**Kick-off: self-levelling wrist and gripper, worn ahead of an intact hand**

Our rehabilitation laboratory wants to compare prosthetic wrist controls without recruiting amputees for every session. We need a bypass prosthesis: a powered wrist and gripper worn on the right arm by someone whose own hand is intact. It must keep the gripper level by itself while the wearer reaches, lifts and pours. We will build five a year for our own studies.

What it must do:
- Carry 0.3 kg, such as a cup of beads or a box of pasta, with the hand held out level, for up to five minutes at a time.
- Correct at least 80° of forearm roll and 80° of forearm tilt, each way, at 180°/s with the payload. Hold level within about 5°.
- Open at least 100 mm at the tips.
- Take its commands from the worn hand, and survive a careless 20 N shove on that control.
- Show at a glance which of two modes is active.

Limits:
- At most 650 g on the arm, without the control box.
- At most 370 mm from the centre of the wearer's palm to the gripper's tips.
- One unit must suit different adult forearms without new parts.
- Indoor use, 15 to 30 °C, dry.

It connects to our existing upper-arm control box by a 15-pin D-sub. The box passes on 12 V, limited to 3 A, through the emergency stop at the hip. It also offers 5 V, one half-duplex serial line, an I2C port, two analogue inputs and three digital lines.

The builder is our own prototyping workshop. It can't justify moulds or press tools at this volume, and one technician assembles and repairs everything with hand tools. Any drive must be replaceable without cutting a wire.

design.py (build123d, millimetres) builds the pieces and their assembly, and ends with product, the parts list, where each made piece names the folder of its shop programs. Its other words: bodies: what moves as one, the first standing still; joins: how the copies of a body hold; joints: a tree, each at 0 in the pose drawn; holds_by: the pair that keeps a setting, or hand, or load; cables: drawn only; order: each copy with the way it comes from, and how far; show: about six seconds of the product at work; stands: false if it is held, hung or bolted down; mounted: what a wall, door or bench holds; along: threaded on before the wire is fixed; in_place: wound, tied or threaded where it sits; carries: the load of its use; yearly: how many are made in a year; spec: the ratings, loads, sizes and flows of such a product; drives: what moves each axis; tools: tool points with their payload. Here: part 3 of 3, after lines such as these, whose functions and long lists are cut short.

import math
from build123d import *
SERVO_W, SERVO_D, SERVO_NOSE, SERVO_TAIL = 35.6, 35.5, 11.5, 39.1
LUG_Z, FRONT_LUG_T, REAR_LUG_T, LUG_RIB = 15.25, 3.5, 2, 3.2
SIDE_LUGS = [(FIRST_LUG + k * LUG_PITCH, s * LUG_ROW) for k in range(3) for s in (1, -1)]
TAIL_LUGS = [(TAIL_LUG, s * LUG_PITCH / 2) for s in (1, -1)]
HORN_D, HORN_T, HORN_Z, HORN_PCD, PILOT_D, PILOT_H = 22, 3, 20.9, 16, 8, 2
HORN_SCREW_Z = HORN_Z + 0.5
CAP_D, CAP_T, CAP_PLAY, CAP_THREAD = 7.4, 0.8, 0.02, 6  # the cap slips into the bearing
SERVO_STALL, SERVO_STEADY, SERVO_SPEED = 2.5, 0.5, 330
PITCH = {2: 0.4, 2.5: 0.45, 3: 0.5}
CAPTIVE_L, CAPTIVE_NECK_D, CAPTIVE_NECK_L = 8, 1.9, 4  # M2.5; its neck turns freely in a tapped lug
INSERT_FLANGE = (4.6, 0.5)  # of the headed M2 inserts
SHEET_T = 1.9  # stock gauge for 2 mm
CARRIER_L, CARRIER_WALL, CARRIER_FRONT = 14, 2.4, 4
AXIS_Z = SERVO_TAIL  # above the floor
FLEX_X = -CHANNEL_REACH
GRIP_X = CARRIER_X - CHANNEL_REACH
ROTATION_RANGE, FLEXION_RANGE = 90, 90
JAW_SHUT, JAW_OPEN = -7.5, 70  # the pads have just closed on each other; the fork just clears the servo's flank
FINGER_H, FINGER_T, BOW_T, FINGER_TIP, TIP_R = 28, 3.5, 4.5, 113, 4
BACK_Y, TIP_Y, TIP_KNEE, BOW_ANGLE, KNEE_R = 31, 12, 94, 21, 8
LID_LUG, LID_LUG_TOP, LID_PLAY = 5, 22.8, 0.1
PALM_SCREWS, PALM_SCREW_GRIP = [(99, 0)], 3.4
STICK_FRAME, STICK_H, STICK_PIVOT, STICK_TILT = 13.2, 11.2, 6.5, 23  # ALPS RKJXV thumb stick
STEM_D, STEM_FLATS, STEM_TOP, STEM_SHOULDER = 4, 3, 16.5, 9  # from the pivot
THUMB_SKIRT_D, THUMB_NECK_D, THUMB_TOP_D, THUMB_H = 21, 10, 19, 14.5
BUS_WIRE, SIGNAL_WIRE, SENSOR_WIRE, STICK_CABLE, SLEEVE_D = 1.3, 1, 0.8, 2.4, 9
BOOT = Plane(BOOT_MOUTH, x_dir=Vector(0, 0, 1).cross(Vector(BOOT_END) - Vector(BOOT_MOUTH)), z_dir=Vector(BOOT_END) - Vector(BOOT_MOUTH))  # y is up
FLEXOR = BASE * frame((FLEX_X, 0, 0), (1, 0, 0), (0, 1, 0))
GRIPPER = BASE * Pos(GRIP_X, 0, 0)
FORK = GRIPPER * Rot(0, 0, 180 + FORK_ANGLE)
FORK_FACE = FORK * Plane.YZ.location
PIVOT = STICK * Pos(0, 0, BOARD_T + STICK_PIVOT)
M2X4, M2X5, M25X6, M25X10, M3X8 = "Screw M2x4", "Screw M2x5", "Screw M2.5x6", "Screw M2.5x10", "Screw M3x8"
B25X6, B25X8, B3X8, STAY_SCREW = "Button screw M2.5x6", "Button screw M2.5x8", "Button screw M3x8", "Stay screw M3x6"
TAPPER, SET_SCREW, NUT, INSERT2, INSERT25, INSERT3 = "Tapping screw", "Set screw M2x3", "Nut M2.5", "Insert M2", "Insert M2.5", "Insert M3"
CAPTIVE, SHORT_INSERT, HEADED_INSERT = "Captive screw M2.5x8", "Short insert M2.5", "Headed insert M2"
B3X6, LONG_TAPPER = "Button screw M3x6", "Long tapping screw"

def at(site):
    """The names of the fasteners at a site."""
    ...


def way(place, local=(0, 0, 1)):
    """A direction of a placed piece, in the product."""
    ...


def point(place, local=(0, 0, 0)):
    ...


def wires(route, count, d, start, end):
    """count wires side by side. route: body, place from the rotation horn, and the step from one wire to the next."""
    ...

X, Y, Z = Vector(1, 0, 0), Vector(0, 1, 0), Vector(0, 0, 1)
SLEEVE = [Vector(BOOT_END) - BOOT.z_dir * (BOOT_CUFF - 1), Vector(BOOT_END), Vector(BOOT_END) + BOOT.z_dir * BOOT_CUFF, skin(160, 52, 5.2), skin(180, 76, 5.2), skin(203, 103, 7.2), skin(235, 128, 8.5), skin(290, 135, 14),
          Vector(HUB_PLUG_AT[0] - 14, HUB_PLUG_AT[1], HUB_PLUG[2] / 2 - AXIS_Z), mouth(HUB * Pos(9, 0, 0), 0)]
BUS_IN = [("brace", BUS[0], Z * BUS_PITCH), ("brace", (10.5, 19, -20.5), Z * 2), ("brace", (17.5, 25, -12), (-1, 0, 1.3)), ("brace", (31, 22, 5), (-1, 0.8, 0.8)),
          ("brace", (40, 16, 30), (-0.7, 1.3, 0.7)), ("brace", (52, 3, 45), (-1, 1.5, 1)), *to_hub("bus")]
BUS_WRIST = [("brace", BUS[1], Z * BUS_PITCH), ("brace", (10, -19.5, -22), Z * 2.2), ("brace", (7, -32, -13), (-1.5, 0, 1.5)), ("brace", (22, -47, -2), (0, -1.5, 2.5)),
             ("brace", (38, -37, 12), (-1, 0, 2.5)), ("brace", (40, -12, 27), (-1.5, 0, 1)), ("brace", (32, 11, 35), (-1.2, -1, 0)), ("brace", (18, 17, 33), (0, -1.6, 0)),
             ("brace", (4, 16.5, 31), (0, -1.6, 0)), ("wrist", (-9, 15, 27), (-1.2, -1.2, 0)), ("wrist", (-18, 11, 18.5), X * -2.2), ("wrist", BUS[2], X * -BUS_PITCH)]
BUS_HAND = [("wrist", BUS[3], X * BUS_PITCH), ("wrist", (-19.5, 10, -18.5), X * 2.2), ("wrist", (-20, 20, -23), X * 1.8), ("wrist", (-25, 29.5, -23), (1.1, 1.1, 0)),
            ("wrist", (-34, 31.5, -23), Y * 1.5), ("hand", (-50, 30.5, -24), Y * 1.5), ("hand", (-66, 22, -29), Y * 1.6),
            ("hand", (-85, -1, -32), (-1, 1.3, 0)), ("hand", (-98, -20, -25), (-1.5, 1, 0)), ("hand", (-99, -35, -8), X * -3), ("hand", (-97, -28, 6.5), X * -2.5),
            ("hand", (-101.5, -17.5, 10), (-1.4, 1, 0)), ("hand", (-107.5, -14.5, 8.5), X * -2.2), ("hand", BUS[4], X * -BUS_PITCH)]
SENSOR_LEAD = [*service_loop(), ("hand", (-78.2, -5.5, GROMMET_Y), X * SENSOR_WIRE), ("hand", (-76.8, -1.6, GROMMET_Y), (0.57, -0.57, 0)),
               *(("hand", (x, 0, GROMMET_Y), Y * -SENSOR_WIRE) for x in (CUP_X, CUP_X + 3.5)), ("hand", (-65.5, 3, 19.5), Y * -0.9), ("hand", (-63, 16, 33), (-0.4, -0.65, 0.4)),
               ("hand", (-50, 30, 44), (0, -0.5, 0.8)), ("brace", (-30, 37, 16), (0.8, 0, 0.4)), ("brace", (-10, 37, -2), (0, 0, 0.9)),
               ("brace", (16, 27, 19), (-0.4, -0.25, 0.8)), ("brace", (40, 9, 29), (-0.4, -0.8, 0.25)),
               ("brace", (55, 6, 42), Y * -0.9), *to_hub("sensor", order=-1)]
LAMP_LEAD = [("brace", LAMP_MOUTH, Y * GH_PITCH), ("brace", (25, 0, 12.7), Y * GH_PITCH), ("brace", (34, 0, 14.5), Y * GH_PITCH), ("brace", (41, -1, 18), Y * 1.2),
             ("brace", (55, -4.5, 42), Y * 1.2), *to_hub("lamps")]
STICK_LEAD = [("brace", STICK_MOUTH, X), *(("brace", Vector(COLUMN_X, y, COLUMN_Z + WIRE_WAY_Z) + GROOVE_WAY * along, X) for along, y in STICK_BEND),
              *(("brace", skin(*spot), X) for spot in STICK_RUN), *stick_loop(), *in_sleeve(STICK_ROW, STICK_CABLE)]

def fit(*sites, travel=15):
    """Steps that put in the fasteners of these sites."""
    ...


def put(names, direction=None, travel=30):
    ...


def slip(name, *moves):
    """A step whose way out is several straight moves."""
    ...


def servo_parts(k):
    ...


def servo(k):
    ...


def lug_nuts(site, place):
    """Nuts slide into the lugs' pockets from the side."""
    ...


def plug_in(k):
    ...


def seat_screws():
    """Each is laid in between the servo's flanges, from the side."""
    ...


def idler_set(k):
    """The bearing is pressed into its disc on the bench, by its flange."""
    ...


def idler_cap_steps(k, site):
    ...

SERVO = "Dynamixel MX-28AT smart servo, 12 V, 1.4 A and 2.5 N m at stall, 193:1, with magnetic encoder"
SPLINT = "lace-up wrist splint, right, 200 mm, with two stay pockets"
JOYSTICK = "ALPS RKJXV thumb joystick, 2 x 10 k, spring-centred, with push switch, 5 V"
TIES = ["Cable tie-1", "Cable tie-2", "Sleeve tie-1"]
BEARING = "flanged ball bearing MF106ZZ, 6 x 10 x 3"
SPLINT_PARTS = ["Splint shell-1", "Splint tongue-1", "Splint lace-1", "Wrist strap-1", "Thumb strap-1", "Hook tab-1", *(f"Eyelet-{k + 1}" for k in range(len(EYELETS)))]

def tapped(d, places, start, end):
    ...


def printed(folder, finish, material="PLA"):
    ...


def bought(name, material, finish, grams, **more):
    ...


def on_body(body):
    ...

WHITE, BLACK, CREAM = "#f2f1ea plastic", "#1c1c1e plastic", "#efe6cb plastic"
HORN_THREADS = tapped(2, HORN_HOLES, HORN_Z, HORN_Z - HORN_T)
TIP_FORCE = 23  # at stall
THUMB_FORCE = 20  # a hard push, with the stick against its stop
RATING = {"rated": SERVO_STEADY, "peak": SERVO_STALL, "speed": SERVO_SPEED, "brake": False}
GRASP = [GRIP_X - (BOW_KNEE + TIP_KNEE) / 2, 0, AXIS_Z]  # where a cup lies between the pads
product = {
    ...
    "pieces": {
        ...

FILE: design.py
        "Finger saddle": printed("finger_saddle", WHITE, "PETG"),
        "Fixed finger": printed("fixed_finger", WHITE),
        "Fork": printed("fork", WHITE, "PETG"),
        "Moving finger": printed("moving_finger", WHITE),
        "Channel": {"folder": "channel", "material": "aluminium 5052-H32", "finish": "aluminium"},
        "Hinge bracket": {"folder": "hinge_bracket", "material": "aluminium 5052-H32", "finish": "aluminium"},
        "Back stay": {"folder": "back_stay", "material": "aluminium 5052-H32", "finish": "black anodised aluminium"},
        "Palm stay": {"folder": "palm_stay", "material": "aluminium 5052-H32", "finish": "black anodised aluminium", "threads": tapped(3, PALM_SCREWS, SHEET_T, 0)},
        "Grip pad": {"folder": "grip_pad", "material": "rubber CR", "finish": "#303034 rubber"},
        "Grommet": {"folder": "grommet", "material": "rubber CR", "finish": "#303034 rubber"},
        "Lamp board": {"folder": "lamp_board", "material": "FR4", "finish": "green plastic"},
        "Joystick board": {"folder": "joystick_board", "material": "FR4", "finish": "black plastic"},
        # The case's front section is aluminium, and a thrust washer lies under the horn
        "Servo case": bought(SERVO, "PA6-GF30", "#26262a plastic", 71,
                             threads=tapped(2.5, SIDE_LUGS + TAIL_LUGS, LUG_Z, LUG_Z - FRONT_LUG_T) + tapped(3, [(0, 0)], -SERVO_D / 2, CAP_THREAD - SERVO_D / 2)),
        "Servo horn": bought(SERVO, "aluminium", "aluminium", 5, threads=HORN_THREADS + tapped(2.5, [(0, 0)], HORN_SCREW_Z, HORN_SCREW_Z - 8)),
        "Servo case screw": bought(SERVO, "steel", "zinc steel", 0.1),
        "Servo socket": bought(SERVO, "PA6", CREAM, 0.4),
        "Bus plug": bought("Molex SPOX 5264 plug, 3 pins, keyed, 3 A", "PA6", CREAM, 0.4),
        "Idler": bought("Robotis HN07-I101 idler disc", "aluminium", "aluminium", 2.3, threads=HORN_THREADS),
        "Idler cap": bought("Robotis HN07-I101 idler cap", "aluminium", "aluminium", 0.4),
        "Idler bearing outer ring": bought(BEARING, "steel", "steel", 0.5),
        "Idler bearing inner ring": bought(BEARING, "steel", "steel", 0.3),
        "IMU": bought("Adafruit 4646 BNO055 nine-axis sensor breakout, 5 V, I2C, with two STEMMA QT (JST SH) sockets", "FR4", "#1d3f8f plastic", 3),
        "Sensor plug": bought("JST SH plug, 4 pins, keyed, 1 A", "PA6", CREAM, 0.1),
        "Joystick body": bought(JOYSTICK, "steel", "steel", 4),
        "Joystick stem": bought(JOYSTICK, "acetal (POM)", BLACK, 0.6),
        "Joystick header": bought("JST GH header BM05B, 5 pins, 1 A", "PA6", CREAM, 0.2),
        "Joystick plug": bought("JST GH plug, 5 pins, keyed, 1 A", "PA6", CREAM, 0.2),
        "Lamp header": bought("JST GH header BM04B, 4 pins, 1 A", "PA6", CREAM, 0.2),
        "Signal plug": bought("JST GH plug, 4 pins, keyed, 1 A", "PA6", CREAM, 0.2),
        "Green LED": bought("leaded LED, 5 mm, green, 20 mA", "epoxy", "#3f9a55 plastic", 0.3),
        "Blue LED": bought("leaded LED, 5 mm, blue, 20 mA", "epoxy", "#2c3a94 plastic", 0.3),
        **{tie: bought("cable tie 2.5 x 100, nylon, 80 N", "pa66", "white plastic", 0.3, flexible=True) for tie in ("Cable tie", "Sleeve tie")},
        "Sleeve boot": bought("adhesive-lined heat-shrink tube 12/4 x 30, on the end of the 9 mm PET braid", "polyolefin", BLACK, 1.2),
        "Hub plug": bought("D-sub DA-15 cable plug with hood, 15 pins, 5 A", "ABS", "#3a3a3c plastic", 16),
        "Splint shell": bought(SPLINT, "fabric", "#1b1b1d fabric", 44),
        "Splint tongue": bought(SPLINT, "fabric", "#141415 fabric", 5),
        "Splint lace": bought(SPLINT, "fabric", "#2e2e30 fabric", 2),
        "Wrist strap": bought(SPLINT, "fabric", "#29292a fabric", 7),
        "Thumb strap": bought(SPLINT, "fabric", "#252526 fabric", 3),
        "Hook tab": bought(SPLINT, "fabric", "#303031 fabric", 0.5),
        "Eyelet": bought(SPLINT, "brass", "blackened steel", 0.3),
        M2X4: {"bought": "ISO4762 M2x4", "finish": "stainless steel"},
        M2X5: {"bought": "ISO4762 M2x5", "finish": "stainless steel"},
        M25X6: {"bought": "ISO4762 M2.5x6", "finish": "stainless steel"},
        M25X10: {"bought": "ISO4762 M2.5x10", "finish": "stainless steel"},
        M3X8: {"bought": "ISO4762 M3x8", "finish": "stainless steel"},
        B25X6: {"bought": "ISO7380 M2.5x6", "finish": "stainless steel"},
        B25X8: {"bought": "ISO7380 M2.5x8", "finish": "stainless steel"},

        B3X6: {"bought": "ISO7380 M3x6", "finish": "stainless steel"},
        B3X8: {"bought": "ISO7380 M3x8", "finish": "stainless steel"},
        STAY_SCREW: {"bought": "ISO7380 M3x6", "finish": "blackened steel"},
        CAPTIVE: bought("captive button head socket screw M2.5 x 8, necked shank", "steel", "blackened steel", 0.3,
                        threads=[{"male": True, "d": 2.5, "pitch": PITCH[2.5], "from": [0, 0, -CAPTIVE_NECK_L], "to": [0, 0, -CAPTIVE_L]}]),
        SET_SCREW: {"bought": "ISO4026 M2x3", "finish": "blackened steel"},
        TAPPER: {"bought": "TAPPING 2.2x6.5"},
        LONG_TAPPER: {"bought": "TAPPING 2.2x9.5", "finish": "blackened steel"},
        NUT: {"bought": "ISO4032 M2.5"},
        INSERT2: {"bought": "INSERT M2x3"},
        HEADED_INSERT: bought("headed heat-set insert M2 x 4, knurled", "brass", "brass", 0.2, threads=tapped(2, [(0, 0)], -CARRIER_FRONT, INSERT_FLANGE[1])),
        INSERT25: {"bought": "INSERT M2.5x4"},
        SHORT_INSERT: {"bought": "INSERT M2.5x3"},
        INSERT3: {"bought": "INSERT M3x4"},
    },
    "bodies": {
        "brace": ["Brace-1"],
        "wrist": ["Servo horn-1", "Channel-1", *servo_parts(2), "Bus plug-3", "Bus plug-4", "Idler cap-1", "Idler bearing inner ring-1", *on_body("wrist")],
        "hand": ["Servo horn-2", "Hinge bracket-1", "Idler-1", "Idler bearing outer ring-1", "Sensor cup-1", "Grommet-1", "Sensor carrier-1", "IMU-1", "Sensor plug-1", "Channel-2",
                 *servo_parts(3), "Bus plug-5", "Idler cap-2", "Idler bearing inner ring-2", "Finger saddle-1", "Fixed finger-1", "Grip pad-1", *on_body("hand")],
        "jaw": ["Servo horn-3", "Fork-1", "Idler-2", "Idler bearing outer ring-2", "Moving finger-1", "Grip pad-2", *on_body("jaw")],
        "stick": ["Joystick stem-1", "Thumb cap-1", *on_body("stick")],
    },
    "joins": [
        ["Grip pad-1", "Fixed finger-1", "glue"], ["Grip pad-2", "Moving finger-1", "glue"], ["Grommet-1", "Sensor cup-1", "glue"],
        ["Green LED-1", "Lamp board-1", "solder"], ["Blue LED-1", "Lamp board-1", "solder"], ["Lamp header-1", "Lamp board-1", "solder"],
        ["Joystick body-1", "Joystick board-1", "solder"], ["Joystick header-1", "Joystick board-1", "solder"],
        # Plugs come out by hand; they hold by their contacts and their own latches
        ["Signal plug-1", "Lamp header-1", "press"], ["Sensor plug-1", "IMU-1", "press"], ["Joystick plug-1", "Joystick header-1", "press"],
        *([f"Bus plug-{k}", f"Servo socket-{k}", "press"] for k in range(1, 6)),
        *([f"Idler bearing outer ring-{k}", f"Idler-{k}", "press"] for k in (1, 2)),
        ["Back stay-1", "Splint shell-1", "tie"], ["Palm stay-1", "Splint shell-1", "tie"],  # by twine through their stitch holes
        # Inserts are knurled and melted in
        *([name, "Brace-1", "press"] for name in at("back inserts") + at("seat inserts")),
        *([name, "Lamp box-1", "press"] for name in at("lamp box inserts")),
        *([name, "Sensor carrier-1", "press"] for name in at("radial inserts") + at("carrier inserts")),
        *([name, "Thumb cap-1", "press"] for name in at("thumb insert")),
        *([tie, "Brace-1", "tie"] for tie in TIES), ["Sleeve tie-1", "Sleeve boot-1", "tie"],
    ],
    "joints": [  # the servos' ranges are limits in their software
        {"name": "rotation", "type": "hinge", "on": "brace", "moves": "wrist", "at": [0, 0, AXIS_Z], "axis": [1, 0, 0], "range": [-ROTATION_RANGE, ROTATION_RANGE]},
        {"name": "flexion", "type": "hinge", "on": "wrist", "moves": "hand", "at": [FLEX_X, 0, AXIS_Z], "axis": [0, 1, 0], "range": [-FLEXION_RANGE, FLEXION_RANGE]},
        {"name": "grip", "type": "hinge", "on": "hand", "moves": "jaw", "at": [GRIP_X, 0, AXIS_Z], "axis": [0, 0, 1], "range": [JAW_SHUT, JAW_OPEN]},
        # A gimbal with its own centring spring: it doesn't twist or stay set, and it clicks when pushed in
        {"name": "joystick", "type": "ball", "on": "brace", "moves": "stick", "at": point(PIVOT), "axis": [0, -1, 0],
         "range": {"tilt": [-STICK_TILT, STICK_TILT], "lean": [-STICK_TILT, STICK_TILT]}, "holds_by": ["Joystick stem-1", "Joystick body-1"]},
    ],
    # Rated is a fifth of stall. The payload held out level takes 0.62 N m: 2.3 W with the standby draw, 49 C in a room at 25 C.
    # Torque limits in the servos: 90% of stall at the wrist, 20% (its rating) at the grip. That gives 4.6 N at the tips or 7 N on a
    # cup, which holds the payload at a friction of 0.21, for good, at 1.9 W and 44 C. Shut empty, the jaw stops on its position limit
    # with 1 N between the pads. The servos shut off at 70 C, which only a stalled wrist reaches.
    # Wrist, hand and payload overhang the rotation servo's own bearing by 0.9 N m; that servo is a wearing part.
    "drives": [{"joint": joint, "by": [f"Servo case-{k + 1}", f"Servo horn-{k + 1}"], **RATING} for k, joint in enumerate(("rotation", "flexion", "grip"))],
    "tools": [{"on": "Fixed finger-1", "at": GRASP, "payload_kg": 0.3}],
    # 12 V: 5 A bench supply with its current limit at 3 A, through the two-pole hip switch that is also the emergency stop, to the hub plug.
    #   Rotation, flexion and grip servo (1.4 A each at stall, driver and encoder inside) are chained on one three-wire
    #   bus of 22 AWG (ground, 12 V, data): BUS_IN, then the plug-in leads BUS_WRIST and BUS_HAND. With all three at their
    #   torque limits the first 3 A plug carries 2.8 A; carrying the payload, 1.1 A. There are no brakes.
    # 5 V, 0.1 A: from the microcontroller in the upper-arm hub, through the hub plug.
    #   IMU (5 V, ground, SDA, SCL) to its I2C port: SENSOR_LEAD.
    #   Lamps (green, blue, two grounds) from two outputs, under 10 mA each: LAMP_LEAD.
    #   Joystick (5 V, ground, two wipers, switch; five cores) to two analogue inputs and a digital one: STICK_LEAD.
    # The four signal grounds share one pin of the hub plug and the two 5 V wires another: 12 pins of its 15 are used.
    # The boot binds all four leads to the braided sleeve, whose tail is tied to the strut; from the ties to the boot the wires are slack.
    "cables": [
        *wires(BUS_IN, 3, BUS_WIRE, -X, X),
        *wires(BUS_WRIST, 3, BUS_WIRE, -X, -Y),
        *wires(BUS_HAND, 3, BUS_WIRE, Y, -Z),
        *wires(SENSOR_LEAD, 4, SENSOR_WIRE, -Z, X),
        *wires(LAMP_LEAD, 4, SIGNAL_WIRE, -Z, X),
        *wires(STICK_LEAD, 1, STICK_CABLE, Y, X),
        *wires([("brace", place, X) for place in SLEEVE], 1, SLEEVE_D, BOOT.z_dir, X),
    ],
    # Every machine screw gets a weak, plastic-safe threadlocker. Each lead is finished before it goes in: the joystick's is pushed
    # plug first through the column, and the sensor's through the cup's slot; the boot is shrunk on once all are threaded through
    # it. The order doesn't list them
    "order": [
        put("Brace-1"), *fit("back inserts", "seat inserts"),
        {"group": "joystick", "steps": [put("Joystick board-1"), put("Joystick header-1", Y), put(["Joystick body-1", "Joystick stem-1"], -Y), put("Joystick plug-1", Y)]},
        {"group": "thumb cap", "steps": [put("Thumb cap-1"), *fit("thumb insert")]},
        put("@joystick", -Y), *fit("joystick board", travel=25), put("@thumb cap", -Y), *fit("thumb screw"), put("Cord cap-1", Y), *fit("cord cap"),
        {**servo(1), "from": [-1, 0, 0], "travel": 40}, *seat_screws(), plug_in(1), plug_in(2),
        {"group": "lamps", "steps": [put("Lamp board-1"), put("Lamp header-1", -Z), put(["Green LED-1", "Blue LED-1"], Z), put("Signal plug-1", -Z)]},
        {"group": "lamp box", "steps": [put("Lamp box-1"), *fit("lamp box inserts"), put("@lamps", -Z), *fit("lamp board", travel=25)]},
        put("@lamp box", Z), *fit("lamp box"), slip("Lamp lid-1", X * (LID_LUG + 0.2), Z * 30), *fit("lamp lid"),
        *fit("rotation horn centre"), put("Channel-1", -X), *fit("rotation horn"),
        {"group": "flexor", "steps": [servo(2), *lug_nuts("flexion tail nuts", FLEXOR), *lug_nuts("spare nut", FLEXOR), *fit("spare screw"), plug_in(3), plug_in(4)]},
        put("@flexor", -X), *fit("flexion tail front", "flexion tail back"),
        idler_set(1), idler_set(2),
        {"group": "hinge", "steps": [put("Sensor cup-1"), *fit("cup nuts", travel=25), put("Hinge bracket-1", X), *fit("cup"), put("@idler 1", Y, 15), *fit("flexion idler")]},
        put("@hinge", -X, 40), *idler_cap_steps(1, "flexion"),
        {"group": "grip servo", "steps": [servo(3), *lug_nuts("grip tail nuts", GRIPPER), *lug_nuts("saddle nuts", GRIPPER), plug_in(5)]},
        {"group": "fixed jaw", "steps": [put("Finger saddle-1"), *fit("fixed finger nuts"), put("Fixed finger-1", Y), *fit("fixed finger"), put("Grip pad-1", -Y)]},
        {"group": "moving jaw", "steps": [put("Fork-1"), *fit("moving finger nuts"), put("Moving finger-1", way(FORK_FACE)), *fit("moving finger", travel=25), put("Grip pad-2", Y)]},
        {"group": "gripper", "steps": [
            put("Sensor carrier-1"), *fit("radial inserts", "carrier inserts"), put("IMU-1", X), *fit("sensor"),
            put("Channel-2", -X), *fit("carrier"), put("@grip servo", -X), *fit("grip tail front", "grip tail back"),
            slip("@moving jaw", Z * (PILOT_H + 0.2), Vector(way(FORK_FACE)) * 40), put("@idler 2", way(FORK, (-1, 0, 0)), 40), *idler_cap_steps(2, "grip"), *fit("grip idler"),
            put("@fixed jaw", Y), *fit("saddle front", "saddle back"), put("Sensor plug-1", -Z, 20)]},
        put("@gripper", -X), *fit("radial"), put("Grommet-1", X, 8),
        {"group": "splint", "steps": [put(SPLINT_PARTS), *({"put": [stay], "along": "Splint shell-1"} for stay in ("Back stay-1", "Palm stay-1"))]},
        put("@splint", X, 70), *fit("back stay front", "back stay", "palm stay"),
        put("Sleeve boot-1", Z), {"put": TIES, "in_place": "tied"}, put("Hub plug-1", Z),
    ],
    "show": [
        {"move": {"grip": 55, "joystick.tilt": 15}, "seconds": 0.8},
        {"move": {"grip": 12, "joystick.tilt": -15}, "seconds": 0.7},
        {"move": {"flexion": 60, "joystick.tilt": 15}, "seconds": 1},
        {"move": {"rotation": 70, "joystick.tilt": 0}, "seconds": 1},
        {"move": {"rotation": -60, "flexion": 35}, "seconds": 1.3},
        {"move": {"rotation": 0, "flexion": 0, "grip": 45}, "seconds": 1},
        {"move": {"grip": JAW_SHUT}, "seconds": 0.6},
    ],
    "stands": False,
    "mounted": ["Splint shell-1"],  # laced on the wearer's forearm, whose hand also holds the column
    "carries": [{"on": ["Fixed finger-1", "Moving finger-1"], "newtons": 3}],
    "spec": {"grams": 560, "volts": 12,
             "loads": [*({"joint": joint, "newton_metres": SERVO_STALL} for joint in ("rotation", "flexion", "grip")),
                       *({"on": finger, "newtons": TIP_FORCE, "way": [0, side, 0], "at": [GRIP_X - FINGER_TIP + 5, side * TIP_Y, AXIS_Z]}
                         for finger, side in (("Fixed finger-1", 1), ("Moving finger-1", -1))),
                       {"on": "Thumb cap-1", "newtons": THUMB_FORCE, "way": [-1, 0, 0], "at": point(PIVOT, (0, 0, STEM_SHOULDER + THUMB_H))}]},
}
